Hi, I'd like us to make a polenta pot that stirs itself. Polenta needs 40 minutes of stirring, and younger customers won't stand over it that long. I want a pot that looks at home among traditional polenta pots, with an electric stirrer that lifts off without tools, so the pot can go to the table. The cook has to see the food and add flour while it runs.

It should hold at least 5 litres to the brim, weigh under 4 kg empty with the stirrer on, and stand complete on a shelf with 400 mm of headroom. People will carry the full pot by its handle, so allow 100 N there. It must work on gas and on induction. Stiff polenta pulls about 12 N on a spoon held 100 mm from the middle. I'd like 15 to 25 turns a minute, and no more than 5 mm left unswept on the floor or in the bottom corner, or it catches. It runs 40 minutes unattended in steam, and the air up there is about 65 °C. Supply is 230 V, 50 Hz, with the Italian 10 A plug with three pins in line, and it has to pass the household appliance standard, EN 60335.

We'd sell about 3,000 a year, and I'd like the whole thing to cost us no more than €130 to make. We're pan spinners. We can pay for outside tooling once, but two people at a bench will put it all together. Our rims are finished by hand, so their diameters vary by about a millimetre, and the stirrer still has to sit tight on each one.

---

**What stiff polenta asks of the drive**

12 N at 100 mm is 1.2 N m at the paddle, at 15 to 25 rpm. The parts behind the paddle must also survive a jam, so I size them for 2.1 N m, the torque at which the motor falls out of step. With a resultant about 80 mm from the axis, that is also a side force of some 26 N low in the pot.

**An open pot with the drive across it**

A drive built into a lid would seat easily, but it hides the food and blocks the flour. I put it on a narrow bridge instead. The plate is 80 mm wide over a 274 mm rim, and its underside is 65 mm above the rim, so a hand and a jug get in from both sides. The 400 mm shelf limits how far the drive can be raised out of the steam. As laid out, the top of the switch is at about 335 mm.

**Even heat on any hob**

Copper spreads heat far better than stainless steel, spins well and looks right. The floor is 196 mm across inside, the wall leans out 9.5° and the rim is 155 mm up. That holds about 6 litres. The sheet is 1 mm thick. Going to 1.5 mm would add 0.155 m² × 0.5 mm × 8.96 g/cm³ = 0.7 kg and break the 4 kg limit.

Copper alone won't heat on induction, so a 0.5 mm disc of ferritic stainless, 172 mm across, is brazed under the floor. Steel under copper bows when heated. The base is therefore 1 mm hollow and stands on its edge. The rim is rolled over a 5 mm steel wire, which stiffens it for clamping.

**18 rpm from 10 W**

The motor is a two-pole synchronous type giving 0.014 N m at 3,000 rpm, which is 4.4 W out for 10 W in. A shaded-pole motor is simpler, but at about 20% efficiency it would shed some 18 W into a closed box. A DC motor needs a power supply, which adds cost and puts electronics in the heat.

A single worm stage loses too much: at 35% efficiency, 0.014 × 168 × 0.35 = 0.8 N m. Four spur stages of 15 : 54 give 168 to 1 and 17.9 rpm. At 0.9 a stage they leave about 1.5 N m. Three stages would need a last wheel about 84 mm across instead of 55 mm.

The two gears after the motor's brass pinion are moulded acetal and glass-filled nylon. They run quietly and break the metal path from motor to paddle. The third wheel and the last stage are steel and bronze, because the last mesh carries 2.1 N m / 27 mm = 78 N. The 8 mm stainless output shaft runs in two oiled bronze bushes 35 mm apart, which take the paddle's side force. A lip seal below them keeps grease in and steam out.

**A closed box in steam**

Vents would let steam in, so there are none. About 5.6 W of loss leaves through some 0.03 m² of wall, at roughly 0.2 W/K. That is 28 K over 65 °C, or 93 °C if it ran for ever. I estimate about 80 °C after 40 minutes. Common 70 °C cord is out, and a 90 °C type would fall 3 K short if the stirrer were left on. The cord is therefore silicone rubber, rated 180 °C and about 6.8 mm thick, the switch is T105 and each lead wears a glass-silicone sleeve. Case and deck are flame-retardant glass-filled nylon, and the cover is flame-retardant PC-ABS.

**Sweeping without touching**

A sprung scraper would rub the copper away. A rigid one needs a fixed height, so the bridge stands on the rim and the paddle locks at one height only. The 3 mm stainless scraper clears the floor by 2.5 mm at the edge and 3 mm in the middle, where its lower edge is arched because the floor rises when hot. It clears the wall by 3 mm, or about 2.6 mm at the hammer marks, and steps back to 6 mm to pass the rivet heads. An inner leg stirs the middle.

**Holding on to hand-finished rims**

Two clips on a plain rim would hold by friction alone. I give the pot one riveted seat with an upright tongue, and the bridge a claw on the far side that reaches under the bead. One M6 knob draws the bridge's lip onto the tongue and the claw onto the bead. The tongue stands between two cheeks, so 2.1 N m leaves only 2.1 / 0.30 m = 7 N for the claw to hold sideways. Its share of the paddle's 26 N side force brings that to about 22 N at worst.

The claw's leg sits in slots with 3.5 mm of travel and is set to its own pot, 1.5 mm short. The last turn and a half of the knob then springs the bridge and presses the claw on, with an estimated 45 N. Holding 22 N sideways takes about half of that in friction, which the wedged claw has yet to be shown to give on a greasy rim. Pot and stirrer stay a pair.

**Carrying it to the table**

The handle is a 6 mm steel bail in two riveted ears. At 100 N the crown sees 50 N × 142.5 mm = 7.1 N m, or 336 MPa. Plain S355 yields at 355 MPa, so I specify bright-drawn rod at 520 MPa. The ears see about 70 MPa. The bail lies on the rim under the bridge's foot, so it can rise only when the stirrer is off.

**How 3,000 a year are made**

- The pot is spun, then drilled, brazed, hammered and polished.
- Ears, seat and scraper are laser cut, which needs no blanking dies; ears and seat are then bent. Bail, rim wire and cord holder are bent from wire.
- Bridge and hook leg are die cast in A380. Machining them from plate would cost bench hours on every piece, while a die is paid for once. They need draft, even walls and, in the bridge, a thread cut afterwards.
- Case, deck and cover are injection moulded, with walls of 2.2 to 2.5 mm and cored bosses. The cord fittings are moulded too.
- Metal gears are turned and hobbed, and the shaft's journals are ground. The paddle is TIG welded from stainless.
- Motor, switch, cord with plug, bushes, seal, pins and fasteners are bought.

**Putting it together**

The disc is brazed on, the base restruck, and the rim closed over its wire. The ears are threaded on the bail before they are riveted. In the case go the lower bush and the pins, the output shaft with its wheel, the seal, then the gears from slowest to fastest. The deck, carrying the upper bush, motor and clamped cord, closes the case. The switch is wired with the cover held off, then four long screws hold cover, deck and case. Bridge and paddle follow. Last, the hook leg is set on its pot with a 1.5 mm feeler behind the lip.

**Check against the brief**

- Capacity: met, about 6 litres against 5.
- Mass: about 3.4 kg, summed over the pieces; to be weighed.
- Height: met, about 335 mm against 400.
- Handle, 100 N: rod and ears hold by calculation, with bright-drawn rod only. The 4 mm inside bends and the rivets in the copper wall are to be tested.
- Gas and induction: the disc provides for induction; both to be tested.
- Torque: about 1.5 N m against 1.2; to be tested, with the start in thick polenta.
- Speed: met, 17.9 rpm within 15 to 25.
- Unswept layer: met, 3 mm on the floor and 3.6 mm in the corner, and at most 0.5 mm more if the shaft rides up in its end play. That makes 4.1 mm of the 5 allowed. Clamping and heat may shrink the floor gap to about 1.5 mm, so it needs checking hot.
- 40 minutes in steam: to be tested. Left on for hours, the box heads for 93 °C, which a 90 °C cord would not stand; the silicone-rubber cord is good for 180 °C. Its fit and hold in sleeve and clamp are to be tested too.
- Supply and plug: met, with a 230 V motor that turns 3,000 rpm on 50 Hz, and a 10 A plug with three pins in line.
- EN 60335: to be tested. Earthed motor frame, cord clamp and flame-retardant housing are there for it.
- Open view and flour: met, with (244 − 80) / 2 = 82 mm open on each side of the plate, measured to the wall just below the flared rim.
- Lift-off without tools: met, with five and a half turns of the knob. If the paddle stops on the hook's side, the knob end must be raised first.
- Varying rims: the slots cover a millimetre; the claw's grip is to be worked out and tested. If it slips, the leg must be set shorter.
- €130: not costed. The motor without electronics, moulded fast gears, cast bridge and laser-cut brackets serve it. Part prices and bench time must be added up before tools are ordered.
- 3,000 a year from two people: not shown. The bench work has to be timed, above all the 1,000 or so hammer marks on each pot.

Two more points stay open: the paddle's lock nut is a plain hexagon and may need a spanner at washing-up, which a wing nut on a longer screw would spare, and bare copper is not for sour food. Such food takes up copper and can make people ill, so the label on the cover warns against cooking or keeping it in the pot, and the instructions must too. Whether a warning is enough, or the inside should be tinned, I still have to ask.

design.py (build123d, millimetres) builds the pieces and their assembly, and ends with product, the parts list, where each made piece names the folder of its shop programs. Its other words: bodies: what moves as one, the first standing still; joins: how the copies of a body hold; joints: a tree, each at 0 in the pose drawn; after: joints that move first; holds_by: the pair that keeps a setting, or hand, or load; stops: copies that meet at the end of a range; couples: gears, screws, belts and cables; cables: drawn only; order: each copy with the way it comes from, and how far; show: about six seconds of the product at work; comes_out: pulls right out; slack: loose by nature, but captive; along: threaded on before the wire is fixed; carries: the load of its use; yearly: how many are made in a year; spec: the ratings, loads, sizes and flows of such a product; turn: leaves its place by turning. Part 1 of 2:

FILE: design.py
"""Hammered copper polenta pot with a lift-off electric stirrer."""
from math import acos, asin, atan2, cos, degrees, radians, sin, sqrt, tan

from build123d import *


# Pot
DISC_D, DISC_T, DISH = 172, 0.5, 1  # induction disc; the base is hollow, so that it stands on its edge and bows less when hot
POT_T, FLOOR_R, SLOPE, CORNER_R = 1, 98, 9.5, 12
FLARE_R, FLARE, CURL, RIM_WIRE = 13, 70, 270, 5  # the rim is rolled over a wire
ROWS, ROW_PITCH, DIMPLES, HAMMER_R, DIMPLE_DEPTH = 12, 10.5, 84, 9, 0.35
RIVET_Z, RIVET_D, RIVET_HOLE, LUG_HOLE, RIVET_CLEAR = 129, 5, 5.1, 5.4, 8

# Ears, clamp seat and bail
LUG_T, LUG_BAR, LUG_RISE, LUG_BEND = 2, 18, 10, 4
EAR_W, EAR_RIVETS, EAR_X, EYE_Z, EYE_D = 22, 52, 142.5, 168, 9
SEAT_SPREAD = 10  # degrees from the middle to each of the seat's rivets
SEAT_T, SEAT_BEND, SEAT_LEG, SEAT_W, SEAT_TOP, SLOT_W, SLOT_Z = 3, 4.5, 18, 36, 188, 6.4, 161  # bracket with a slotted tongue
BAIL_D, BAIL_R, BAIL_BEND, BAIL_PIVOT, BAIL_TILT = 6, 132.5, 7, 7, 4.7
TAIL_L, TAIL_SPLAY, TAIL_TIP = 50, 8, 18

# Bridge
BRIDGE_T, CAST_DRAFT, PLATE_Z = 6.5, 2, 226.5
PLATE_W, PLATE_BACK, PLATE_FRONT, PLATE_R = 80, 9, -90, 8
WEB_T, WEB_BACK, RIB_W, FLOOR_EDGE = 3.5, -14, 4, 0.6  # hollow underside
TAB_W, TAB_END = 36, -105
ARCH_W, ARCH_Y, ARCH_R, ARCH_TURN, HEEL_R, FOOT_Z = 40, 45, 40, 77, 7, 159
LIP_FRONT, LIP_BACK, LIP_LOW, LIP_TOP, LIP_R = 151, 171, 154, 192, 8
CHEEK, CHEEK_PLAY, CHEEK_DRAFT = 4, 0.15, 5  # the lip's cheeks flank the seat's tongue
PAD_W, PAD_L, PAD_Y, PAD_PITCH = 5, 10, 129, 27  # two pads under the foot stand on the rim
POCKET_W, POCKET_PITCH, POCKET_DEPTH = 13, 18.5, 16
KNOB_Z, KNOB_THREAD, KNOB_TAP = 165, 6, 11  # M6
HOOK_W, HOOK_T, HOOK_Y, HOOK_R, HOOK_START = 25, 4.5, -132, 28, -89
HAUNCH_R, HAUNCH_Z, TOE = 40, 186, 5
CLAW_T, CLAW_R, CLAW_LIP, CLAW_UNDER, HOOK_PULL = 4, 2.5, 3.5, 45, 60  # the claw's reach under the bead
# The leg is set in slots to its own pot, CLAW_DRAW short: the knob then springs the claw onto the bead with about 45 N
CLAW_DRAW, HOOK_SET = 1.5, 3.5
HOOK_SCREWS, HOOK_HOLE, HOOK_WASHER = [(-7, -97), (7, -97)], 4.5, 0.8

# Knob and cord holder
KNOB_D, KNOB_H, KNOB_LOBES, KNOB_BOSS_D, KNOB_BOSS_H, KNOB_PARTING = 50, 20, 8, 18, 9, 12
STUD_L, STUD_SUNK = 20, 8
HOLDER_D, HOLDER_Y, HOLDER_SUNK, HOLDER_HOLE, HOLDER_LEAN = 2.5, 163.5, 12, 2.55, 19  # bonded into the lip
HOLDER = [HOLDER_SUNK + 4, (6, -HOLDER_LEAN), 124, (7, -167), 32, (7, 174), 28]

# Housing; heights count from the gear case's underside
BOX_W, BOX_L, BOX_Y, BOX_R, WALL, DRAFT = 64, 120, -27.5, 3.5, 2.5, 0.8
FEET_H, CASE_H, DECK_H = 1.5, 38, 15
COVER_H, COVER_IN, COVER_WALL, LEDGE_H, RECESS, COVER_EDGE = 47, 0.8, 2.2, 24, 13, 3
SCREW_IN, SCREW_BLOCK, PILOT, CLEAR, BOSS_D = 5.5, 9.3, 2.8, 3.9, 7.5  # for 3.5 tapping screws
MOUNTS = [(x, y) for x in (-22, 22) for y in (-28, -68)]
LAP_IN, LAP_H = 2, 2  # the deck's upstand inside the cover
SWITCH_Y, SWITCH_L, SWITCH_W, SWITCH_PANEL, SWITCH_THROW = 19, 19, 13, 1.2, 20  # standard 19 x 13 snap-in opening, for panels to 1.25
LABEL_W, LABEL_L, LABEL_Y, LABEL_R, LABEL_CORNER, LABEL_T = 52, 86, -36, 22, 3, 0.2
CORD_D, CORD_Y, NECK_D, FLANGE_D, FLANGE_T, SLEEVE_L, SLEEVE_D = 6.8, 15, 11, 14, 2.5, 19, 10.8
GRIP_X, GRIP_PITCH, GRIP_GAP, GRIP_W, GRIP_T, GRIP_PILOT = -17, 15, 5.3, 7.5, 3, 2.3  # cord clamp
LEAD_D = 3  # the leads end on the hot motor, so each wears a glass-silicone sleeve

# Reduction: four stages of 15 : 54 turn 3000 rpm into 18 rpm; pinions are shifted out and wheels in
PINION_TEETH, WHEEL_TEETH, SHIFT, MODULES, BACKLASH = 15, 54, 0.3, (0.5, 0.6, 0.8, 1), 0.12
WHEEL_THIN = (0.04, 0, 0, 0)  # the acetal wheel has thinner teeth, as it outgrows the deck when hot
PINION_Z = [(28.5, 35), (23, 28.5), (16.5, 23.5), (8, 17)]
WHEEL_Z = [(28.5, 31.5), (23.5, 27), (17, 22), (8.6, 15.6)]
POST_D, POST_L, POST_BOSS, GEAR_BORE, GEAR_HUB, END_PLAY = 5, 35, 9, 5.1, 11, 0.5  # ISO 2338 pins
PRESS_FIT, MOULDED_FIT, PINION_BORE = 0.04, 0.09, 3.97
SHAFT_D, SHAFT_SEAT, COLLAR_D, RUN_FIT, SHAFT_END, SHAFT_EDGE = 8, 10, 12, 0.03, -54, 0.5  # ground journals
FLAT_Y, FLAT_TOP, CROSS_HOLE, CENTRE_DEPTH = -3, -10, 4.1, 2
BUSH_D, BUSH_L, BUSH_FLANGE = 12, 8, 2  # ISO 2795 bushes 8 x 12 x 8, the lower with a 16 x 2 flange
SEAL_D, SEAL_H, SPIGOT_H, SEAL_STOP = 14, 4, 5, 11  # 8 x 14 x 4 lip seal, kept in by the bridge
MOTOR_Z, STACK_H, MOTOR_SHAFT, MOTOR_NOSE = 52, 15, 4, 13  # synchronous motor with a 48 x 15 stack
MOTOR_HOLES, EARTH_AT, TAG_T, WASHER_T = [(-19.5, 11), (19.5, 11)], (19, 27), 0.8, 0.4

# Paddle
PADDLE_TURN = 7
STEM_D, STEM_LOW, STEM_TOP, STEM_EDGE, SOCKET_D = 17, 132, 210, 0.8, 8.1  # socket for the shaft
ROD_D, ARM_Z, ARM_HOLE, LEG_X = 8, 139, 8.1, -31
BLADE_T, BLADE_W, BLADE_TOP = 3, 14, 146
WALL_GAP, RIVET_GAP, STEP_Z, STEP_H = 3, 6, 116, 6  # the scraper steps back from the wall under the rivets
FLOOR_GAP, HOT_GAP = 2.5, 0.5  # more in the middle, where the floor rises when hot
COUPLING_Z, COUPLING_D, COUPLING_L, COUPLING_AF, COUPLING_HEAD = 185, 5, 16, 8, 6
COUPLING_PITCH, COUPLING_THREAD, DOG_D, DOG_L, DOG_EDGE = 0.8, 14.5, 3.9, 2.5, 0.3  # dog point
TOMMY_D, TOMMY_L = 3, 18  # ISO 8741 grooved pin in a drilled hole

# Worked-out places
UP = (Align.CENTER, Align.CENTER, Align.MIN)
DOWN = (Align.CENTER, Align.CENTER, Align.MAX)
SIN, COS = sin(radians(SLOPE)), cos(radians(SLOPE))
FLOOR_Z = DISC_T + POT_T
ROW_Z = [RIVET_Z + ROW_PITCH * (k + 2 - ROWS) for k in range(ROWS)]
WALL_TOP = ROW_Z[-1] + ROW_PITCH / 2
BEAD = RIM_WIRE / 2 + POT_T
BEAD_R = FLOOR_R + WALL_TOP * SIN / COS + FLARE_R * COS - (FLARE_R - BEAD) * cos(radians(SLOPE + FLARE))
BEAD_Z = WALL_TOP - FLARE_R * SIN + (FLARE_R - BEAD) * sin(radians(SLOPE + FLARE))
RIM_Z, SHELF_Z = BEAD_Z + BEAD, BEAD_Z - BEAD - SEAT_T / 2
SEAT_Y, BAIL_Z = LIP_BACK - CHEEK, EYE_Z - (EYE_D - BAIL_D) / 2
UNDER_Z, WEB_Z = PLATE_Z - BRIDGE_T, PLATE_Z - WEB_T
DRIVE_Z, COVER_Z = PLATE_Z + FEET_H, CASE_H + DECK_H
TOP_Z, CORD_Z = COVER_Z + COVER_H, COVER_Z + NECK_D / 2
SLEEVE_X = COVER_IN - BOX_W / 2
CORNERS = [(i * (BOX_W / 2 - SCREW_IN), BOX_Y + j * (BOX_L / 2 - SCREW_IN)) for i in (-1, 1) for j in (-1, 1)]
GRIPS = [(GRIP_X, CORD_Y + i * GRIP_PITCH / 2) for i in (-1, 1)]
GRIP_Z = CORD_Z + GRIP_GAP / 2
SPANS = [m * (PINION_TEETH + WHEEL_TEETH) / 2 for m in MODULES]
IDLER_X = SPANS[1] / 2
IDLER_Y = -SPANS[3] - sqrt(SPANS[2] ** 2 - IDLER_X**2)
MOTOR_Y = IDLER_Y + sqrt(SPANS[0] ** 2 - IDLER_X**2)
AXES = [(0, MOTOR_Y), (-IDLER_X, IDLER_Y), (IDLER_X, IDLER_Y), (0, -SPANS[3]), (0, 0)]
BUSH_Z, TOP_BUSH_Z = WHEEL_Z[3][0] - BUSH_L, CASE_H - 2
COLLAR_Z, SHAFT_TOP = TOP_BUSH_Z - END_PLAY, TOP_BUSH_Z + BUSH_L - 2 * END_PLAY
SOCKET_DEPTH = STEM_TOP - DRIVE_Z - SHAFT_END  # pushed home, the paddle is at its working height
DOG_CONE = (COUPLING_D - DOG_D) / 2


def wall_r(z):
    """The pot's inside radius at height z."""
    return FLOOR_R + z * SIN / COS


def track(start, heading, moves):
    """A flat line of straights and (radius, degrees) bends; plus turns left."""
    at, way, edges = Vector(start), Vector(1, 0).rotate(Axis.Z, heading), []
    with BuildLine():
        for move in moves:
            edges.append(JernArc(at, way, *move) if isinstance(move, tuple) else Line(at, at + way * move))
            at, way = edges[-1] @ 1, edges[-1] % 1
    return Wire([e.edge() for e in edges])


def strip(start, heading, moves, thickness):
    """The section of a strip about such a line."""
    sides = []
    for out in (-thickness / 2, thickness / 2):
        moved = [(m[0] - out * (1 if m[1] > 0 else -1), m[1]) if isinstance(m, tuple) else m for m in moves]
        sides.append(track(Vector(start) + Vector(0, out).rotate(Axis.Z, heading), heading, moved))
    ends = [Edge.make_line(sides[0] @ u, sides[1] @ u) for u in (0, 1)]
    return Face(Wire([*sides[0].edges(), *sides[1].edges(), *ends]))


def rod(line, d):
    with BuildPart() as bent:
        with BuildSketch(Plane(line @ 0, z_dir=line % 0)):
            Circle(d / 2)
        sweep(path=line)
    return bent.part


def drafted(plan, z, height, angle=DRAFT, edge=0):
    """A plan at z, drawn out by height with walls that lean in; edge rounds the far end."""
    with BuildPart() as prism:
        extrude(Pos(0, 0, z) * plan, abs(height), (0, 0, height))
        walls = prism.faces() - prism.faces().filter_by(Plane.XY)
        draft(walls, Plane((0, 0, z), z_dir=(0, 0, height)), angle)
        if edge:
            fillet(prism.faces().sort_by(Axis.Z)[-1 if height > 0 else 0].edges(), edge)
    return prism.part


def post(d, height, angle=0.5):
    """A drafted boss, d across at its tip; it hangs down if the height is negative."""
    with BuildPart() as boss:
        Cone(d / 2 + abs(height) * tan(radians(angle)), d / 2, abs(height), align=UP, rotation=(180 * (height < 0), 0, 0))
    return boss.part


def socket(d, depth, seat=5):
    """A blind hole from its floor: a straight seat, then draft toward the mouth."""
    with BuildPart() as hole:
        Cylinder(d / 2, seat, align=UP)
        with Locations((0, 0, depth)):
            add(post(d + 0.1, seat - depth))
    return hole.part


# ---------------------------------------------------------------- pot


def wall_point(z, out=0):
    return Vector(wall_r(z) + out * COS, z - out * SIN)


def row_centre(z):
    """Each row of the spun wall is slightly crowned, about this point of the axis."""
    return Vector(0, z + wall_r(z) * SIN / COS)


def row_radius(z, out=0):
    return (wall_point(z + ROW_PITCH / 2, out) - row_centre(z)).length


def on_wall(z, out=0, turn=0):
    """A place on a row's crown: x round the pot, y up the wall, z outward."""
    reach = row_radius(z) + out
    return Rot(0, 0, turn) * Plane((reach * COS, 0, row_centre(z).Y - reach * SIN), (0, 1, 0), (COS, 0, -SIN)).location


WING = degrees(asin(EAR_RIVETS / 2 / row_radius(RIVET_Z, POT_T)))
WING_RUN = row_radius(RIVET_Z, POT_T) * tan(radians(WING / 2))
# On the pot's outside, under an ear's two wings and the seat's two legs
WING_PLACES = [on_wall(RIVET_Z, POT_T) * Pos(i * WING_RUN, 0) * Rot(0, i * WING, 0) * Pos(i * WING_RUN, 0) for i in (-1, 1)]
LEG_PLACES = [on_wall(RIVET_Z, POT_T, i * SEAT_SPREAD) for i in (-1, 1)]
RIVETS = [Rot(0, 0, turn) * place for turn, places in ((0, WING_PLACES), (180, WING_PLACES), (90, LEG_PLACES)) for place in places]


def hammer_face():
    with BuildPart() as face:
        with Locations((0, 0, HAMMER_R)):
            Sphere(HAMMER_R, rotation=(0, -90, 0))
        split(bisect_by=Plane.XY.offset(1.5 * DIMPLE_DEPTH), keep=Keep.BOTTOM)
    return face.part


def hammer_spots(out):
    """Staggered rows, clear of the rivets."""
    spots = [on_wall(z, out, 360 / DIMPLES * (i + 0.5 * (k % 2))) for k, z in enumerate(ROW_Z) for i in range(DIMPLES)]
    return [s for s in spots if all((s.position - r.position).length > RIVET_CLEAR for r in RIVETS)]


def floor_line(z):
    return Edge.make_tangent_arc((0, z + DISH), (1, 0), (DISC_D / 2, z))


def pot_section(out, curl, *skirt):
    """Floor, wall, flare and rim, out from the pot's inside."""
    low = FLOOR_Z - out
    with BuildLine() as line:
        add(floor_line(low))
        FilletPolyline((DISC_D / 2, low), (wall_r(low) + out / COS, low), wall_point(ROW_Z[0] - ROW_PITCH / 2, out), radius=CORNER_R + out)
        for z in ROW_Z:
            RadiusArc(wall_point(z - ROW_PITCH / 2, out), wall_point(z + ROW_PITCH / 2, out), -row_radius(z, out))
        add(track(wall_point(WALL_TOP, out), 90 - SLOPE, [(FLARE_R - out, -FLARE), (BEAD - out, -curl), *skirt]))
    return line.wire()


def spun(inside, outside):
    """The sheet between two lines, turned about the axis."""
    with BuildPart() as sheet:
        with BuildSketch(Plane.XZ):
            with BuildLine():
                add([inside, outside])
                for end in (0, 1):
                    Line(inside @ end, outside @ end)
            make_face()
        revolve(axis=Axis.Z)
    return sheet.part


def pot_shell(*rim):
    with BuildPart() as shell:
        add(spun(pot_section(0, *rim), pot_section(POT_T, *rim)))
        with Locations(RIVETS):
            Cylinder(RIVET_HOLE / 2, 4 * POT_T, mode=Mode.SUBTRACT)
    return shell.part


def make_pot():
    with BuildPart() as pot:
        add(pot_shell(CURL))
        # Hammer blows: a dent outside and a pip inside
        for out, mode in ((POT_T, Mode.SUBTRACT), (0, Mode.ADD)):
            with Locations(hammer_spots(out - DIMPLE_DEPTH)):
                add(hammer_face(), mode=mode)
    return pot.part


def make_rim_wire():
    with BuildPart() as wire:
        Torus(BEAD_R, RIM_WIRE / 2)
    return wire.part


def make_induction_disc():
    return spun(floor_line(DISC_T), floor_line(0))


def ear_tongue():
    """From the rivet line: up the wall, out under the rim, and up to the eye."""
    start = on_wall(RIVET_Z, POT_T + LUG_T / 2).position
    out = EAR_X - start.X - LUG_RISE * SIN - LUG_BEND * (1 + COS)
    up = EYE_Z - start.Z - LUG_RISE * COS - LUG_BEND * (2 - SIN)
    return [LUG_RISE, (LUG_BEND, 90 - SLOPE), out, (LUG_BEND, -90), up]


def ear_wing():
    straight = WING_RUN - (LUG_BEND - LUG_T / 2) * tan(radians(WING / 2))
    return [straight, (LUG_BEND, -WING), straight]


def make_ear():
    """A riveted cross bar that follows the wall, with a tongue that rises outside the rim."""
    wall = Plane(on_wall(RIVET_Z, POT_T))
    with BuildPart() as ear:
        with BuildSketch(Plane(wall.origin, wall.x_dir, -wall.y_dir)):
            add(strip((0, LUG_T / 2), 0, ear_wing(), LUG_T))
            mirror(about=Plane.YZ)
        extrude(amount=LUG_BAR / 2, both=True)
        with BuildSketch(Plane(wall.origin, wall.y_dir, wall.x_dir)):
            add(strip((0, LUG_T / 2), 0, ear_tongue(), LUG_T))
        extrude(amount=EAR_W / 2, both=True)
        with Locations(Location((EAR_X, 0, EYE_Z), (0, 90, 0))):
            Cylinder(EAR_W / 2, LUG_T)
            Cylinder(EYE_D / 2, 2 * LUG_T, mode=Mode.SUBTRACT)
        with Locations(WING_PLACES):
            Cylinder(LUG_BAR / 2, LUG_T, align=UP)
            Cylinder(LUG_HOLE / 2, 3 * LUG_T, mode=Mode.SUBTRACT)
    return ear.part


LEG_START = on_wall(RIVET_Z, POT_T + SEAT_T / 2).position
LEG_RISE = (SHELF_Z - LEG_START.Z - SEAT_BEND * (1 - SIN)) / COS
SHELF_IN, SHELF_OUT = LEG_START.X + LEG_RISE * SIN + SEAT_BEND * COS, SEAT_Y + SEAT_T / 2 - SEAT_BEND
TONGUE_Z = SHELF_Z + SEAT_BEND


def seat_shelf():
    """The seat's flat middle, from its two legs to its tongue."""
    legs = [Vector(SHELF_IN + k, j * SEAT_LEG / 2).rotate(Axis.Z, SEAT_SPREAD) for k, j in ((2, -1), (0, -1), (0, 1), (2, 1))]
    half = [*((v.X, v.Y) for v in legs), (SHELF_OUT - 2, SEAT_W / 2), (SHELF_OUT, SEAT_W / 2)]
    with BuildSketch() as shelf:
        Polygon(*[(x, -y) for x, y in half], *half[::-1], align=None)
    return shelf.sketch


def seat_tongue():
    """Above its bend; the knob's stud drops into the open slot."""
    with BuildSketch() as tongue:
        Rectangle(SEAT_W, SEAT_TOP - TONGUE_Z, align=(Align.CENTER, Align.MIN))
        with Locations((0, SEAT_TOP - TONGUE_Z)):
            SlotOverall(2 * (SEAT_TOP - SLOT_Z), SLOT_W, rotation=90, mode=Mode.SUBTRACT)
        fillet(tongue.vertices().group_by(Axis.Y)[-1], 2)
    return tongue.sketch


def make_clamp_seat():
    """Two riveted legs, a shelf that bears under the pot's wired rim, and an upright tongue."""
    leg = strip((LEG_START.X, LEG_START.Z), 90 - SLOPE, [LEG_RISE, (SEAT_BEND, SLOPE - 90)], SEAT_T)
    with BuildPart() as seat:
        with BuildSketch(Plane.XY.offset(SHELF_Z)):
            add(seat_shelf())
        extrude(amount=SEAT_T / 2, both=True)
        for i in (-1, 1):
            with BuildSketch(Plane.XZ.rotated((0, 0, i * SEAT_SPREAD))):
                add(leg)
            extrude(amount=SEAT_LEG / 2, both=True)
        with Locations(LEG_PLACES):
            Cylinder(SEAT_LEG / 2, SEAT_T, align=UP)
            Cylinder(LUG_HOLE / 2, 3 * SEAT_T, mode=Mode.SUBTRACT)
        with BuildSketch(Plane.XZ):
            add(strip((SHELF_OUT, SHELF_Z), 0, [(SEAT_BEND, 90)], SEAT_T))
        extrude(amount=SEAT_W / 2, both=True)
        with BuildSketch(Plane.YZ.offset(SEAT_Y)):
            with Locations((0, TONGUE_Z)):
                add(seat_tongue())
        extrude(amount=SEAT_T)
    return seat.part


BAIL_TAIL = [BAIL_PIVOT, (BAIL_BEND, 90 - TAIL_SPLAY), TAIL_L, (BAIL_BEND, 90 + TAIL_SPLAY), TAIL_TIP]
BAIL_TIP = track((BAIL_R + BAIL_BEND, 0), 0, BAIL_TAIL) @ 1
BAIL_END = [(m[0], -m[1]) if isinstance(m, tuple) else m for m in [(BAIL_BEND, 90), *BAIL_TAIL]]
BAIL = [*BAIL_END[::-1], (BAIL_R, 180), *BAIL_END]


def make_bail():
    return rod(track(BAIL_TIP, 0, BAIL), BAIL_D)


# ---------------------------------------------------------------- bridge

ARCH_DROP = (UNDER_Z - FOOT_Z - (ARCH_R + HEEL_R) * (1 - cos(radians(ARCH_TURN)))) / sin(radians(ARCH_TURN))
FOOT_Y = ARCH_Y + (ARCH_R + HEEL_R) * sin(radians(ARCH_TURN)) + ARCH_DROP * cos(radians(ARCH_TURN))
ARCH = [ARCH_Y, (ARCH_R, -ARCH_TURN), ARCH_DROP, (HEEL_R, ARCH_TURN), LIP_BACK - FOOT_Y]


def arch_section():
    """The arched leg, its foot and the upright lip, seen from the side."""
    with BuildSketch() as section:
        add(strip((0, PLATE_Z - BRIDGE_T / 2), 0, ARCH, BRIDGE_T))
        Polygon((LIP_FRONT - 5, FOOT_Z), (LIP_FRONT + 2, LIP_LOW), (LIP_BACK, LIP_LOW), (LIP_BACK, LIP_TOP), (LIP_FRONT + 1.5, LIP_TOP), (LIP_FRONT, FOOT_Z + BRIDGE_T), align=None)
        for corner, radius in (((LIP_FRONT, FOOT_Z + BRIDGE_T), LIP_R), ((LIP_FRONT, LIP_TOP), 2), ((LIP_FRONT - 5, FOOT_Z), 5)):
            fillet(section.vertices().sort_by_distance(corner)[0], radius)
    return section.sketch


def plate_plan(inset, back):
    with BuildSketch() as plan:
        with Locations((0, back)):
            Rectangle(PLATE_W - 2 * inset, back - PLATE_FRONT - inset, align=(Align.CENTER, Align.MAX))
            fillet(plan.vertices(), PLATE_R - inset)
            Rectangle(TAB_W - 2 * inset, back - TAB_END + inset, align=(Align.CENTER, Align.MAX))
        root = [v for v in plan.vertices() if abs(v.X) < TAB_W / 2 + 1 and v.Y < PLATE_FRONT + inset + 1]
        fillet(root, 3)
    return plan.sketch

def lip_pockets():
    # The lip is cored out from behind, each side of the stud
    with BuildPart() as pockets:
        with BuildSketch(mode=Mode.PRIVATE) as plan:
            with Locations((0, (LIP_LOW + LIP_TOP) / 2 - KNOB_Z)), GridLocations(POCKET_PITCH, 0, 2, 1):
                Rectangle(POCKET_W, LIP_TOP - LIP_LOW - 2 * RIB_W)
            with Locations((0, KNOB_THREAD)):
                Rectangle(2 * KNOB_THREAD, LIP_TOP - LIP_LOW, align=(Align.CENTER, Align.MAX), mode=Mode.SUBTRACT)
            fillet(plan.vertices(), 1.6)
        for face in plan.faces():
            add(drafted(face, 0, POCKET_DEPTH, 3, FLOOR_EDGE))
        add(post(3.6, POCKET_DEPTH + 0.8, 2))
    return Plane.XZ.shift_origin((0, 0, KNOB_Z)).offset(-LIP_BACK) * pockets.part


def lip_channel():
    """The room for the seat's tongue, between the cheeks."""
    floor = SEAT_W / 2 + CHEEK_PLAY
    mouth = floor + CHEEK * tan(radians(CHEEK_DRAFT))
    with BuildPart() as channel:
        with BuildSketch(Plane.XY.offset(LIP_LOW)):
            Polygon((-floor, SEAT_Y), (floor, SEAT_Y), (mouth, LIP_BACK), (-mouth, LIP_BACK), align=None)
        extrude(amount=LIP_TOP - LIP_LOW)
    return channel.part


def web_pocket():
    """The plate's hollow underside, open at the tab for the hook leg."""
    return drafted(plate_plan(RIB_W, WEB_BACK), UNDER_Z, BRIDGE_T - WEB_T, 3 * CAST_DRAFT, FLOOR_EDGE)


def hook_slot():
    """The hook leg slides in two of these to suit its pot."""
    with BuildPart() as slot:
        with BuildSketch(Plane.XY.offset(WEB_Z - PLATE_Z)):
            SlotCenterToCenter(HOOK_SET, HOOK_HOLE, rotation=90)
        extrude(amount=WEB_T, taper=-2 * CAST_DRAFT)
    return slot.part


def rim_pad():
    with BuildPart() as pad:
        with BuildSketch(Plane.XY.offset(FOOT_Z)):
            RectangleRounded(PAD_W, PAD_L, 1.5)
        extrude(amount=RIM_Z - FOOT_Z, taper=2 * CAST_DRAFT)
    return pad.part


def bridge_casting():
    with BuildPart() as casting:
        with BuildSketch(Plane.YZ):
            add(arch_section())
        extrude(amount=ARCH_W, both=True)
        with BuildSketch(Plane.XZ):
            with Locations((0, LIP_LOW)):
                Trapezoid(ARCH_W + 2 * (UNDER_Z - LIP_LOW) * tan(radians(CAST_DRAFT)), PLATE_Z - LIP_LOW, 90 - CAST_DRAFT, align=(Align.CENTER, Align.MIN))
        extrude(amount=-LIP_BACK, mode=Mode.INTERSECT)
        add(drafted(plate_plan(0, PLATE_BACK), UNDER_Z, BRIDGE_T, CAST_DRAFT))
        top = casting.faces().sort_by(Axis.Z)[-1].edges()
        fillet([e for e in top if e.center().Y < PLATE_BACK - 0.5], 1)
        add(web_pocket(), mode=Mode.SUBTRACT)
        with Locations((0, 0, PLATE_Z)):
            add(post(SEAL_D + 2 * WALL + 0.5, FEET_H - SPIGOT_H - 0.2, 2 * CAST_DRAFT), mode=Mode.SUBTRACT)
            add(post(SEAL_STOP, -BRIDGE_T, 2 * CAST_DRAFT), mode=Mode.SUBTRACT)
            with Locations(HOOK_SCREWS), Locations((0, CLAW_DRAW / 2)):
                add(hook_slot(), mode=Mode.SUBTRACT)
        with Locations((0, PAD_Y)), GridLocations(PAD_PITCH, 0, 2, 1):
            add(rim_pad())
        add([lip_pockets(), lip_channel()], mode=Mode.SUBTRACT)
    return casting.part


def make_bridge():
    with BuildPart() as bridge:
        add(bridge_casting())
        with Locations((0, 0, PLATE_Z)), Locations(MOUNTS):
            Hole(CLEAR / 2, BRIDGE_T)
        with Locations(Plane((0, SEAT_Y, KNOB_Z), z_dir=(0, 1, 0))):
            Hole(KNOB_THREAD / 2, KNOB_TAP)
            Hole((KNOB_THREAD - 1) / 2, KNOB_TAP + 3)
        with Locations((0, HOLDER_Y, LIP_TOP)):
            Hole(HOLDER_HOLE / 2, HOLDER_SUNK + 1)
    return bridge.part


def hook_section():
    """A quarter arch, thickest in its bend. Foot and claw form a vee, which wedges the foot down on the bead."""
    top, inner = WEB_Z - HOOK_T / 2, HOOK_Y + HOOK_T / 2
    vee = (BEAD - CLAW_R) * tan(radians(45 + CLAW_UNDER / 2))
    leg = [HOOK_START - HOOK_Y - HOOK_R, (HOOK_R, 90), top - HOOK_R - RIM_Z]
    claw = [inner + BEAD_R + vee, (CLAW_R + CLAW_T / 2, 90 + CLAW_UNDER), vee + CLAW_LIP]
    haunch = (HOOK_Y + HOOK_R, WEB_Z - HOOK_T), (inner, HAUNCH_Z)
    with BuildSketch() as section:
        add(strip((HOOK_START, top), 180, leg, HOOK_T))
        add(strip((inner, RIM_Z + CLAW_T / 2), 180, claw, CLAW_T))
        Polygon((inner, RIM_Z), (inner + TOE, RIM_Z), (inner + TOE, RIM_Z + 1.5), (inner, RIM_Z + TOE + 1.5), align=None)
        with BuildLine():
            RadiusArc(*haunch, -HAUNCH_R)
            Polyline(haunch[1], (HOOK_Y, top - HOOK_R))
            RadiusArc((HOOK_Y, top - HOOK_R), (HOOK_Y + HOOK_R, top), HOOK_R)
            Line((HOOK_Y + HOOK_R, top), haunch[0])
        make_face()
        fillet(section.vertices().sort_by_distance((inner - HOOK_T, RIM_Z + CLAW_T))[0], 1)
    return section.sketch


def hook_casting():
    with BuildPart() as casting:
        with BuildSketch(Plane.YZ):
            add(hook_section())
        extrude(amount=HOOK_W, both=True)
        # The edges lean in along the die's slanted pull
        with BuildSketch(Location((0, HOOK_Y + 25, BEAD_Z), (HOOK_PULL, 0, 0))):
            Rectangle(HOOK_W + 2, 200)
        extrude(amount=80, taper=CAST_DRAFT * 0.75, mode=Mode.INTERSECT)
    return casting.part


def make_hook_leg():
    with BuildPart() as leg:
        add(hook_casting())
        with Locations((0, 0, WEB_Z)), Locations(HOOK_SCREWS):
            Hole(HOOK_HOLE / 2, HOOK_T + 1)
    return leg.part


def knob_moulding():
    with BuildPart() as knob:
        with BuildSketch(Plane.XY.offset(KNOB_PARTING)) as lobes:
            Circle(KNOB_D / 2)
            with PolarLocations(KNOB_D / 2 + 7, KNOB_LOBES, 180 / KNOB_LOBES):
                Circle(9, mode=Mode.SUBTRACT)
            fillet(lobes.vertices(), 5)
        extrude(lobes.sketch, KNOB_H - KNOB_PARTING, taper=3)
        extrude(lobes.sketch, KNOB_BOSS_H - KNOB_PARTING, taper=3)
        fillet(knob.faces().sort_by(Axis.Z)[-1].edges(), 2.5)
        fillet(knob.faces().sort_by(Axis.Z)[0].edges(), 1.5)
        with Locations((0, 0, KNOB_BOSS_H)):
            add(post(KNOB_BOSS_D, -KNOB_BOSS_H, 3))
        with Locations((0, 0, KNOB_H)):  # dished back
            add(post(KNOB_D - 18, -4.5, 20), mode=Mode.SUBTRACT)
    return knob.part


def make_knob():
    with BuildPart() as knob:
        add(knob_moulding())
        with Locations((0, 0, STUD_SUNK)):
            add(make_stud(), mode=Mode.SUBTRACT)
    return knob.part


def make_cord_holder():
    return rod(Plane.YZ * track((0, 0), 90, HOLDER), HOLDER_D)


# ---------------------------------------------------------------- housing


def box_plan(inset, notch=0, inside=3, outside=1.2):
    """The housing's outline, inset; notch takes a square out of each corner."""
    with BuildSketch() as plan:
        if notch:
            Rectangle(BOX_W - 2 * inset, BOX_L - 2 * notch)
            Rectangle(BOX_W - 2 * notch, BOX_L - 2 * inset)
            corners = plan.vertices().sort_by_distance((0, 0))
            fillet(corners[:4], inside)
            fillet([plan.vertices().sort_by_distance(v)[0] for v in corners[4:]], outside)
        else:
            RectangleRounded(BOX_W - 2 * inset, BOX_L - 2 * inset, BOX_R - inset)
    return Pos(0, BOX_Y) * plan.sketch


def make_gear_case():
    with BuildPart() as case:
        add(drafted(box_plan(0), CASE_H, -CASE_H, edge=1.5))
        add(drafted(box_plan(WALL, SCREW_BLOCK), CASE_H, WALL - CASE_H, edge=FLOOR_EDGE), mode=Mode.SUBTRACT)
        # Inside and underside
        with Locations(CORNERS):
            with Locations((0, 0, CASE_H)):
                add(post(PILOT - 0.1, -14), mode=Mode.SUBTRACT)
            add(post(4, CASE_H - 16), mode=Mode.SUBTRACT)
        with Locations(MOUNTS):
            add(post(BOSS_D, 11))
            add(post(BOSS_D, -FEET_H, 3))
            with Locations((0, 0, -FEET_H)):
                add(post(PILOT - 0.1, 10.5), mode=Mode.SUBTRACT)
        for at, (low, _) in zip(AXES[1:4], PINION_Z[1:]):
            with Locations(at):
                add(post(POST_BOSS, low))
            with Locations((*at, WALL)):
                add(socket(POST_D - PRESS_FIT, low - WALL), mode=Mode.SUBTRACT)
        add(post(BUSH_D + 2 * WALL, BUSH_Z + BUSH_L - BUSH_FLANGE, 1))
        add(post(SEAL_D + 2 * WALL, -SPIGOT_H, 1))
        for d, z, length in ((SEAL_D, -SPIGOT_H, SEAL_H), (BUSH_D, BUSH_Z, BUSH_L)):
            with Locations((0, 0, z)):
                Cylinder((d - MOULDED_FIT) / 2, length, align=UP, mode=Mode.SUBTRACT)
        Hole(SHAFT_D / 2 + 0.5, SPIGOT_H)
    return case.part


def make_motor_deck():
    """The gear case's lid, which carries motor and cord clamp; z = 0 is its underside."""
    with BuildPart() as deck:
        add(drafted(box_plan(0), 0, DECK_H))
        # Inside and underside
        with BuildSketch(Plane.XY.offset(DECK_H)):
            add(box_plan(LAP_IN, SCREW_BLOCK + 2, 0.5, 0.3))
            with Locations((SLEEVE_X, CORD_Y)):
                Rectangle(4 * COVER_WALL, NECK_D + 0.4, mode=Mode.SUBTRACT)
        extrude(amount=LAP_H)
        add(drafted(box_plan(COVER_IN + COVER_WALL, SCREW_BLOCK), DECK_H + LAP_H, WALL - DECK_H - LAP_H, edge=FLOOR_EDGE), mode=Mode.SUBTRACT)
        with BuildSketch():
            add(box_plan(WALL + 0.1, SCREW_BLOCK + 0.1, 3.1, 1.1))
            add(box_plan(WALL + 1.6, SCREW_BLOCK + 1.6, 4, 0.5), mode=Mode.SUBTRACT)
        extrude(amount=-2)
        with Locations(CORNERS):
            add(post(CLEAR, DECK_H), mode=Mode.SUBTRACT)
        for at, (_, high) in zip(AXES[1:4], WHEEL_Z):
            with Locations(at):
                add(post(POST_BOSS, high + END_PLAY - CASE_H))
                add(socket(POST_D + 0.06, CASE_H - high), rotation=(180, 0, 0), mode=Mode.SUBTRACT)
        add(post(BUSH_D + 2 * WALL, TOP_BUSH_Z + BUSH_L + WALL - CASE_H, 1))
        add(post(BUSH_D + 2 * WALL, TOP_BUSH_Z - CASE_H, 1))
        with Locations((0, 0, TOP_BUSH_Z + BUSH_L - CASE_H)):
            Cylinder((BUSH_D - MOULDED_FIT) / 2, CASE_H, align=DOWN, mode=Mode.SUBTRACT)
        with Locations(AXES[0]):
            Cylinder(MOTOR_NOSE / 2 + 0.05, WALL, align=UP, mode=Mode.SUBTRACT)
            with Locations(MOTOR_HOLES):
                add(post(BOSS_D, MOTOR_Z - CASE_H))
                with Locations((0, 0, MOTOR_Z - CASE_H)):
                    add(post(PILOT - 0.1, CASE_H + WALL - MOTOR_Z), mode=Mode.SUBTRACT)
        with BuildSketch():
            with Locations((GRIP_X, CORD_Y)):
                Rectangle(2.2, GRIP_PITCH)
        extrude(amount=GRIP_Z - GRIP_GAP - CASE_H, taper=0.5)
        with Locations(GRIPS):
            add(post(6.2, GRIP_Z - CASE_H))
            add(post(2.8, GRIP_Z - CASE_H - 13), mode=Mode.SUBTRACT)
            with Locations((0, 0, GRIP_Z - CASE_H)):
                add(post(GRIP_PILOT - 0.1, -11.5), mode=Mode.SUBTRACT)
    return deck.part


def arch_plan(d):
    """A round-topped outline about the cord, flat where it sits on the deck's rim."""
    with BuildSketch() as plan:
        Circle(d / 2)
        Rectangle(d, d, align=(Align.CENTER, Align.MAX), mode=Mode.SUBTRACT)
        Rectangle(d, NECK_D / 2, align=(Align.CENTER, Align.MAX))
    return plan.sketch


def cover_body(wall):
    """The cover's outside, or with a wall the room in it."""
    with BuildPart() as body:
        add(drafted(box_plan(COVER_IN + wall, COVER_IN + RECESS + wall, 4.5 + wall, 4.5 - wall), 0, COVER_H - wall, edge=COVER_EDGE - wall))
        add(drafted(box_plan(COVER_IN + wall, SCREW_BLOCK) if wall else box_plan(COVER_IN), 0, LEDGE_H - wall))
    return body.part


def make_cover():
    """Closed against the pot's steam; the motor's 6 W of loss leave through the walls."""
    with BuildPart() as cover:
        add(cover_body(0))
        add(cover_body(COVER_WALL), mode=Mode.SUBTRACT)
        with Locations(CORNERS):
            add(post(CLEAR, LEDGE_H), mode=Mode.SUBTRACT)
        with Locations((0, SWITCH_Y, COVER_H)):
            Box(SWITCH_L + 0.2, SWITCH_W + 0.2, 3 * COVER_WALL, mode=Mode.SUBTRACT)
        with BuildSketch(Plane.YZ.offset(SLEEVE_X)):
            with Locations((CORD_Y, NECK_D / 2)):
                add(arch_plan(NECK_D))
        extrude(amount=2 * COVER_WALL, mode=Mode.SUBTRACT)
        # A rebate for the deck's upstand, and a thin panel for the switch's latches
        with BuildSketch():
            add(box_plan(LAP_IN - 0.1, SCREW_BLOCK + 1.8, 0.5, 0.3))
        extrude(amount=LAP_H + 0.2, mode=Mode.SUBTRACT)
        with BuildSketch(Plane.XY.offset(COVER_H - SWITCH_PANEL)):
            with Locations((0, SWITCH_Y)):
                RectangleRounded(SWITCH_L + 5, SWITCH_W + 3, 1)
        extrude(amount=-COVER_WALL, mode=Mode.SUBTRACT)
    return cover.part


def make_cord_sleeve():
    """Its two flanges catch the cover's wall; x = 0 is that wall's outside."""
    neck = COVER_WALL + 0.2
    with BuildPart() as sleeve:
        for x, d, length in ((-FLANGE_T, FLANGE_D, FLANGE_T), (0, NECK_D, neck), (neck, FLANGE_D, FLANGE_T)):
            with BuildSketch(Plane.YZ.offset(x)):
                add(arch_plan(d))
            extrude(amount=length)
        with Locations(Rot(0, -90, 0)):
            add(post(SLEEVE_D - 1, SLEEVE_L, 1.5))
            with Locations((0, 0, SLEEVE_L)):
                Cylinder(SLEEVE_D / 2, FLANGE_T, align=DOWN)
            Cylinder(CORD_D / 2, 3 * SLEEVE_L, mode=Mode.SUBTRACT)
    return sleeve.part


def make_cord_clamp():
    with BuildPart() as clamp:
        with BuildSketch():
            SlotCenterToCenter(GRIP_PITCH, GRIP_W, rotation=90)
        extrude(amount=GRIP_T, taper=2)
        with GridLocations(0, GRIP_PITCH, 1, 2):
            Cylinder(1.6, GRIP_T, align=UP, mode=Mode.SUBTRACT)
    return clamp.part


def label_plan():
    with BuildSketch() as plan:
        Rectangle(LABEL_W, LABEL_L)
        fillet(plan.vertices().group_by(Axis.Y)[0], LABEL_R)
        fillet(plan.vertices().group_by(Axis.Y)[-1], LABEL_CORNER)
    return plan.sketch


def make_label():
    with BuildPart() as label:
        extrude(label_plan(), LABEL_T)
    return label.part


# ---------------------------------------------------------------- reduction


def toothed(module, teeth, shift, low, high, thin=0):
    """A spur wheel with 20 degree involute teeth, the first on +x."""
    pitch = module * teeth / 2
    base, middle = pitch * cos(radians(20)), pitch + shift * module
    root, tip = middle - 1.25 * module, middle + module

    def involute(r):
        return degrees(tan(acos(base / r)) - acos(base / r))

    def flank(r, side, turn):
        half = 90 / teeth + degrees(((shift * tan(radians(20)) - BACKLASH / 4) * module - thin / 2) / pitch) + involute(pitch) - involute(max(r, base))
        return Vector(r, 0).rotate(Axis.Z, turn + side * half)

    start, edges = max(root, base), []
    for turn in (k * 360 / teeth for k in range(teeth)):
        for side in (-1, 1):
            edges.append(Edge.make_three_point_arc(*(flank(r, side, turn) for r in (start, middle, tip))))
            if root < base:
                edges.append(Edge.make_line(flank(root, side, turn), flank(base, side, turn)))
        edges.append(Edge.make_line(flank(tip, -1, turn), flank(tip, 1, turn)))
        edges.append(Edge.make_line(flank(root, 1, turn), flank(root, -1, turn + 360 / teeth)))
    return Solid.extrude(Pos(0, 0, low) * Face(Wire(edges)), (0, 0, high - low))


def gear(bore, pinion=None, wheel=None):
    """The pinion of one stage, the wheel of one, or both in one piece."""
    with BuildPart() as part:
        if pinion is not None:
            add(toothed(MODULES[pinion], PINION_TEETH, SHIFT, *PINION_Z[pinion]))
        if wheel is not None:
            add(toothed(MODULES[wheel], WHEEL_TEETH, -SHIFT, *WHEEL_Z[wheel], WHEEL_THIN[wheel]))
        Cylinder(bore / 2, CASE_H, align=UP, mode=Mode.SUBTRACT)
    return part.part


def make_motor_pinion():
    return gear(PINION_BORE, pinion=0)


def make_first_gear():
    return gear(GEAR_BORE, pinion=1, wheel=0)


def make_second_gear():
    return gear(GEAR_BORE, pinion=2, wheel=1)


def make_third_wheel():
    return gear(GEAR_HUB, wheel=2)


def make_third_pinion():
    """Its hub is knurled for the third wheel."""
    with BuildPart() as pinion:
        add(gear(GEAR_BORE, pinion=3))
        with BuildSketch(Plane.XY.offset(WHEEL_Z[2][0])):
            Circle((GEAR_HUB + PRESS_FIT) / 2)
            Circle(GEAR_BORE / 2, mode=Mode.SUBTRACT)
        extrude(amount=WHEEL_Z[2][1] - WHEEL_Z[2][0])
    return pinion.part


def make_output_wheel():
    return gear(SHAFT_SEAT, wheel=3)


SEAT_Z = WHEEL_Z[3][0] + END_PLAY
SHAFT_STEPS = [(SHAFT_D - RUN_FIT, SHAFT_END, SEAT_Z), (SHAFT_SEAT + PRESS_FIT, SEAT_Z, WHEEL_Z[3][1]), (COLLAR_D, WHEEL_Z[3][1], COLLAR_Z), (SHAFT_D - RUN_FIT, COLLAR_Z, SHAFT_TOP)]


def make_output_shaft():
    """The seat is knurled for the wheel, and the collar keeps the upper bush in."""
    with BuildPart() as shaft:
        for d, low, high in SHAFT_STEPS:
            with Locations((0, 0, low)):
                Cylinder(d / 2, high - low, align=UP)
        rims = shaft.edges().filter_by(GeomType.CIRCLE).sort_by(Axis.Z)
        chamfer([rims[0], rims[-1]], SHAFT_EDGE)
        with Locations((0, 0, SHAFT_END)):  # centre hole
            Cone(CENTRE_DEPTH * tan(radians(30)), 0, CENTRE_DEPTH, align=UP, mode=Mode.SUBTRACT)
        # The flat shows above the stem, and leads the coupling screw's dog to the cross hole
        with Locations((0, FLAT_Y, FLAT_TOP)):
            Box(SHAFT_D, SHAFT_D, FLAT_TOP - SHAFT_END, align=(Align.CENTER, Align.MAX, Align.MAX), mode=Mode.SUBTRACT)
        with Locations(Plane((0, FLAT_Y, COUPLING_Z - DRIVE_Z), z_dir=(0, -1, 0))):
            CounterSinkHole(CROSS_HOLE / 2, COUPLING_D / 2, SHAFT_D, 90)
    return shaft.part


def gear_places():
    """Each shaft of the train, turned so that its wheel meshes with the pinion before it."""
    turns = [0]
    for (x0, y0), (x1, y1) in zip(AXES, AXES[1:]):
        line = degrees(atan2(y1 - y0, x1 - x0))
        turns.append(line + 180 + (180 - (turns[-1] - line) * PINION_TEETH) / WHEEL_TEETH)
    return [Location((*at, DRIVE_Z), turn) for at, turn in zip(AXES, turns)]


# ---------------------------------------------------------------- paddle

BLADE_Z = FLOOR_Z + FLOOR_GAP
ARM_END = wall_r(ARM_Z) - RIVET_GAP - BLADE_W


def make_stem():
    with BuildPart() as stem:
        with Locations((0, 0, STEM_LOW)):
            Cylinder(STEM_D / 2, STEM_TOP - STEM_LOW, align=UP)
        chamfer(stem.edges().filter_by(GeomType.CIRCLE), STEM_EDGE)
        with Locations((0, 0, STEM_TOP)):
            Hole(SOCKET_D / 2, SOCKET_DEPTH)
        with Locations((0, 0, ARM_Z)):
            Cylinder(ARM_HOLE / 2, 2 * STEM_D, rotation=(0, 90, 0), mode=Mode.SUBTRACT)
        with Locations((0, 0, COUPLING_Z)):
            Cylinder(COUPLING_D / 2, STEM_D, rotation=(90, 0, 0), align=UP, mode=Mode.SUBTRACT)
    return stem.part

def make_cross_arm():
    with BuildPart() as arm:
        Cylinder(ROD_D / 2, 3 * ARM_END, rotation=(0, 90, 0))
        split(bisect_by=Plane((LEG_X, 0, 0), z_dir=(1, 0, 1)))
        split(bisect_by=Plane((ARM_END, 0, 0), z_dir=(-1, 0, SIN / COS)))
    return arm.part


def make_paddle_leg():
    with BuildPart() as leg:
        with Locations((0, 0, BLADE_Z + BLADE_W - ARM_Z)):
            Cylinder(ROD_D / 2, ARM_Z, align=UP)
        split(bisect_by=Plane((0, 0, 0), z_dir=(-1, 0, -1)))
    return leg.part


def scraper_plan():
    # An L that follows wall and floor
    outer = [(wall_r(z) - gap, z) for z, gap in ((BLADE_Z, WALL_GAP), (STEP_Z, WALL_GAP), (STEP_Z + STEP_H, RIVET_GAP), (BLADE_TOP, RIVET_GAP))]
    inner = [(wall_r(z) - RIVET_GAP - BLADE_W, z) for z in (BLADE_TOP, BLADE_Z + BLADE_W)]
    heel, reach = LEG_X - ROD_D, DISC_D / 2 - 2
    with BuildSketch() as plan:
        Polygon((heel, BLADE_Z), *outer, *inner, (heel, BLADE_Z + BLADE_W), align=None)
        with BuildLine():
            arc = SagittaArc((-reach, BLADE_Z), (reach, BLADE_Z), DISH + HOT_GAP)
            Line(arc @ 1, arc @ 0)
        make_face(mode=Mode.SUBTRACT)
        sharp = [(heel, BLADE_Z), outer[3], inner[0], (heel, BLADE_Z + BLADE_W)]
        for corner, radius in ((outer[0], CORNER_R), *((c, 6) for c in (inner[1], *outer[1:3])), *((c, 1.5) for c in sharp)):
            fillet(plan.vertices().sort_by_distance(corner)[0], radius)
    return plan.sketch


def make_scraper():
    with BuildPart() as blade:
        with BuildSketch(Plane.XZ):
            add(scraper_plan())
        extrude(amount=BLADE_T / 2, both=True)
    return blade.part


def make_coupling_screw():
    """Its dog stands in the shaft's cross hole, and the cone behind it clamps in the countersink."""
    with BuildPart() as screw:
        with BuildSketch():
            RegularPolygon(COUPLING_AF / 2, 6, major_radius=False, rotation=30)
        extrude(amount=COUPLING_HEAD)
        Cylinder(COUPLING_D / 2, COUPLING_L - DOG_L, align=DOWN)
        chamfer(screw.edges().filter_by(GeomType.CIRCLE).sort_by(Axis.Z)[0], DOG_CONE)
        Cylinder(DOG_D / 2, COUPLING_L, align=DOWN)
        chamfer(screw.edges().filter_by(GeomType.CIRCLE).sort_by(Axis.Z)[0], DOG_EDGE)
        with Locations((0, 0, COUPLING_HEAD / 2)):
            Cylinder(TOMMY_D / 2, 2 * COUPLING_AF, rotation=(0, 90, 0), mode=Mode.SUBTRACT)
    return screw.part


# ---------------------------------------------------------------- bought parts


def ring(outside, bore, height, flange=0):
    with BuildPart() as part:
        Cylinder(outside / 2, height, align=UP)
        if flange:
            with Locations((0, 0, height)):
                Cylinder(flange / 2, BUSH_FLANGE, align=DOWN)
        if bore:
            Cylinder(bore / 2, height, align=UP, mode=Mode.SUBTRACT)
    return part.part


def pan_screw(d, length, head, high):
    with BuildPart() as screw:
        Cylinder(head / 2, high, align=UP)
        fillet(screw.edges().sort_by(Axis.Z)[-1], high / 2)
        Cylinder(d / 2, length, align=DOWN)
        with Locations((0, 0, high)):
            for turn in (0, 90):
                Box(head / 2, head / 8, high, rotation=(0, 0, turn), mode=Mode.SUBTRACT)
    return screw.part


def cap_screw(d, length, head, key):
    with BuildPart() as screw:
        Cylinder(head / 2, d, align=UP)
        chamfer(screw.edges().sort_by(Axis.Z)[-1], 0.4)
        Cylinder(d / 2, length, align=DOWN)
        with BuildSketch(Plane.XY.offset(d)):
            RegularPolygon(key / 2, 6, major_radius=False)
        extrude(amount=-0.55 * d, mode=Mode.SUBTRACT)
    return screw.part


def nut(d, flats, high):
    with BuildPart() as part:
        with BuildSketch():
            RegularPolygon(flats / 2, 6, major_radius=False)
            Circle(d / 2, mode=Mode.SUBTRACT)
        extrude(amount=high)
    return part.part


def make_stud():
    with BuildPart() as bolt:
        with BuildSketch():
            RegularPolygon(5, 6, major_radius=False)
        extrude(amount=4)
        Cylinder(KNOB_THREAD / 2, STUD_L, align=DOWN)
    return bolt.part


def make_rivet(plate):
    grip, head, high = plate + POT_T + 0.05, 0.875 * RIVET_D, 0.6 * RIVET_D
    with BuildPart() as rivet:
        with BuildSketch(Plane.XZ):
            with BuildLine():
                Polyline((head, 0), (RIVET_D / 2, 0), (RIVET_D / 2, -grip), (head, -grip))
                TangentArc((0, high), (head, 0), tangent=(1, 0))
                TangentArc((0, -grip - high), (head, -grip), tangent=(1, 0))
                Line((0, high), (0, -grip - high))
            make_face()
        revolve(axis=Axis.Z)
    return rivet.part


def make_motor():
    """C-frame stack, coil with two tabs, and a bearing bracket each side; z = 0 is the stack's underside."""
    with BuildPart() as motor:
        with Locations((0, 8, 0)):
            Box(48, 52, STACK_H, align=UP)
        with Locations((0, 29, STACK_H / 2)):
            Box(27, 24, STACK_H + 10)
        with Locations((0, 36, STACK_H + 5)), GridLocations(16, 0, 2, 1):
            Box(4.8, 0.8, 7, align=UP)
        with Locations((0, 0, STACK_H / 2)):
            Box(44, 11, STACK_H + 16)
        with Locations((0, 0, STACK_H + 10)):
            Cylinder(MOTOR_NOSE / 2, STACK_H + 10 + MOTOR_Z - CASE_H, align=DOWN)
        with Locations((0, 0, STACK_H / 2)):
            Cylinder(12.3, STACK_H + 4.2, mode=Mode.SUBTRACT)
        Cylinder(MOTOR_SHAFT / 2 + 0.03, 4 * STACK_H, mode=Mode.SUBTRACT)
        with Locations((0, 0, STACK_H)):
            with Locations(MOTOR_HOLES):
                Hole(CLEAR / 2, STACK_H)
            with Locations(EARTH_AT):
                Hole(1.5, 8)
    return motor.part


def make_rotor():
    with BuildPart() as rotor:
        with Locations((0, 0, STACK_H / 2)):
            Cylinder(12, STACK_H + 4)
        with Locations((0, 0, STACK_H + 10)):
            Cylinder(MOTOR_SHAFT / 2, STACK_H + 10 + MOTOR_Z - PINION_Z[0][0], align=DOWN)
    return rotor.part


def make_earth_tag():
    with BuildPart() as tag:
        Cylinder(3, TAG_T, align=UP)
        Box(3, 10, TAG_T, align=(Align.CENTER, Align.MIN, Align.MIN))
        Cylinder(1.6, TAG_T, align=UP, mode=Mode.SUBTRACT)
    return tag.part


def make_switch():
    """Snap-in rocker switch for a 19 x 13 opening; z = 0 is the panel's face."""
    with BuildPart() as switch:
        Box(SWITCH_L + 4, SWITCH_W + 3, 2.5, align=UP)
        chamfer(switch.faces().sort_by(Axis.Z)[-1].edges(), 0.7)
        Box(SWITCH_L, SWITCH_W, 12, align=DOWN)
        with BuildSketch(Plane.XZ):
            Polygon((-SWITCH_L / 2, -9), (SWITCH_L / 2, -9), (SWITCH_L / 2 + 0.6, -SWITCH_PANEL), (-SWITCH_L / 2 - 0.6, -SWITCH_PANEL), align=None)
        extrude(amount=3, both=True)
        with Locations((0, 0, -12)), GridLocations(7, 0, 2, 1):
            Box(0.8, 4.8, 7, align=DOWN)
        with Locations((0, 0, -5)):
            Box(SWITCH_L - 2, SWITCH_W - 2, 10, align=UP, mode=Mode.SUBTRACT)
        Cylinder(1.05, SWITCH_W - 0.6, rotation=(90, 0, 0), mode=Mode.SUBTRACT)
    return switch.part


def make_rocker():
    with BuildPart() as rocker:
        with BuildSketch(Plane.XZ):
            with BuildLine():
                Polyline((7.6, 3), (7.8, -1.5), (0, -2), (-7.8, 1.2), (-5.6, 7))
                ThreePointArc((-5.6, 7), (0.8, 4.2), (7.6, 3))
            make_face()
        extrude(amount=SWITCH_W / 2 - 1.2, both=True)
        Cylinder(1, SWITCH_W - 0.8, rotation=(90, 0, 0))
    return rocker.part


# CEI 23-50 type L plug, 10 A: three 4 mm pins in line, the outer two 19 apart
PIN_D, PIN_L, PIN_PITCH, PLUG_L = 4, 19, 9.5, 38


def make_plug():
    with BuildPart() as plug:
        for z, wide, thick in ((0, 32, 14), (10, 32, 14), (23, 15, 12)):
            with BuildSketch(Plane.XY.offset(z)):
                RectangleRounded(wide, thick, 5)
        loft(ruled=True)
        Cylinder(4.5, PLUG_L, align=UP)
        with Locations([(0, 0, z) for z in range(24, PLUG_L, 3)]):
            Cylinder(5.8, 1.8, align=UP)
        with GridLocations(PIN_PITCH, 0, 3, 1):
            Cylinder(PIN_D / 2, 5, align=UP, mode=Mode.SUBTRACT)
    return plug.part


# ---------------------------------------------------------------- the product

DRIVE = Pos(0, 0, DRIVE_Z)
MOTOR = DRIVE * Pos(0, MOTOR_Y, MOTOR_Z)
SWITCH = DRIVE * Pos(0, SWITCH_Y, TOP_Z)
KNOB = Location((0, SEAT_Y + SEAT_T, KNOB_Z), (-90, 0, 0))
PADDLE = Rot(0, 0, PADDLE_TURN)
COUPLING = PADDLE * Location((0, FLAT_Y + DOG_CONE + DOG_L - COUPLING_L, COUPLING_Z), (90, 0, 0))
PLUG = Location((-19, 268, 265), (50, 12, 112))

if __name__ == "__main__":
    trains, ear, rivet, seat_rivet = gear_places(), make_ear(), make_rivet(LUG_T), make_rivet(SEAT_T)
    gear_post, plug_pin = ring(POST_D, 0, POST_L), ring(PIN_D, 0, PIN_L + 5)
    hook_screw, hook_washer, hook_nut = cap_screw(4, 16, 7, 3), ring(9, 4.3, HOOK_WASHER), nut(4, 7, 5)
    cover_screw, motor_screw, mount_screw = (pan_screw(3.5, length, 6.6, 2.9) for length in (50, 25, 13))
    clamp_screw = pan_screw(2.9, 13, 5.5, 2.4)
    assembly = Compound(children=[
        Location() * make_pot(),  # Pot-1
        Pos(0, 0, BEAD_Z) * make_rim_wire(),  # Rim wire-1
        Location() * make_induction_disc(),  # Induction disc-1
        *[Rot(0, 0, turn) * ear for turn in (0, 180)],  # Ear
        Rot(0, 0, 90) * make_clamp_seat(),  # Clamp seat-1
        *[place * Pos(0, 0, LUG_T) * rivet for place in RIVETS[:4]],  # Rivet
        *[place * Pos(0, 0, SEAT_T) * seat_rivet for place in RIVETS[4:]],  # Seat rivet
        Location((0, 0, BAIL_Z), (-BAIL_TILT, 0, 0)) * make_bail(),  # Bail-1
        Location() * make_bridge(),  # Bridge-1
        Location() * make_hook_leg(),  # Hook leg-1
        *[Pos(x, y, PLATE_Z) * hook_washer for x, y in HOOK_SCREWS],  # Hook washer
        *[Pos(x, y, PLATE_Z + HOOK_WASHER) * hook_screw for x, y in HOOK_SCREWS],  # Hook screw
        *[Location((x, y, WEB_Z - HOOK_T), (180, 0, 0)) * hook_nut for x, y in HOOK_SCREWS],  # Hook nut
        KNOB * make_knob(),  # Knob-1
        KNOB * Pos(0, 0, STUD_SUNK) * make_stud(),  # Stud-1
        Pos(0, HOLDER_Y, LIP_TOP - HOLDER_SUNK) * make_cord_holder(),  # Cord holder-1
        DRIVE * make_gear_case(),  # Gear case-1
        *[Location((x, y, WEB_Z), (180, 0, 0)) * mount_screw for x, y in MOUNTS],  # Mount screw
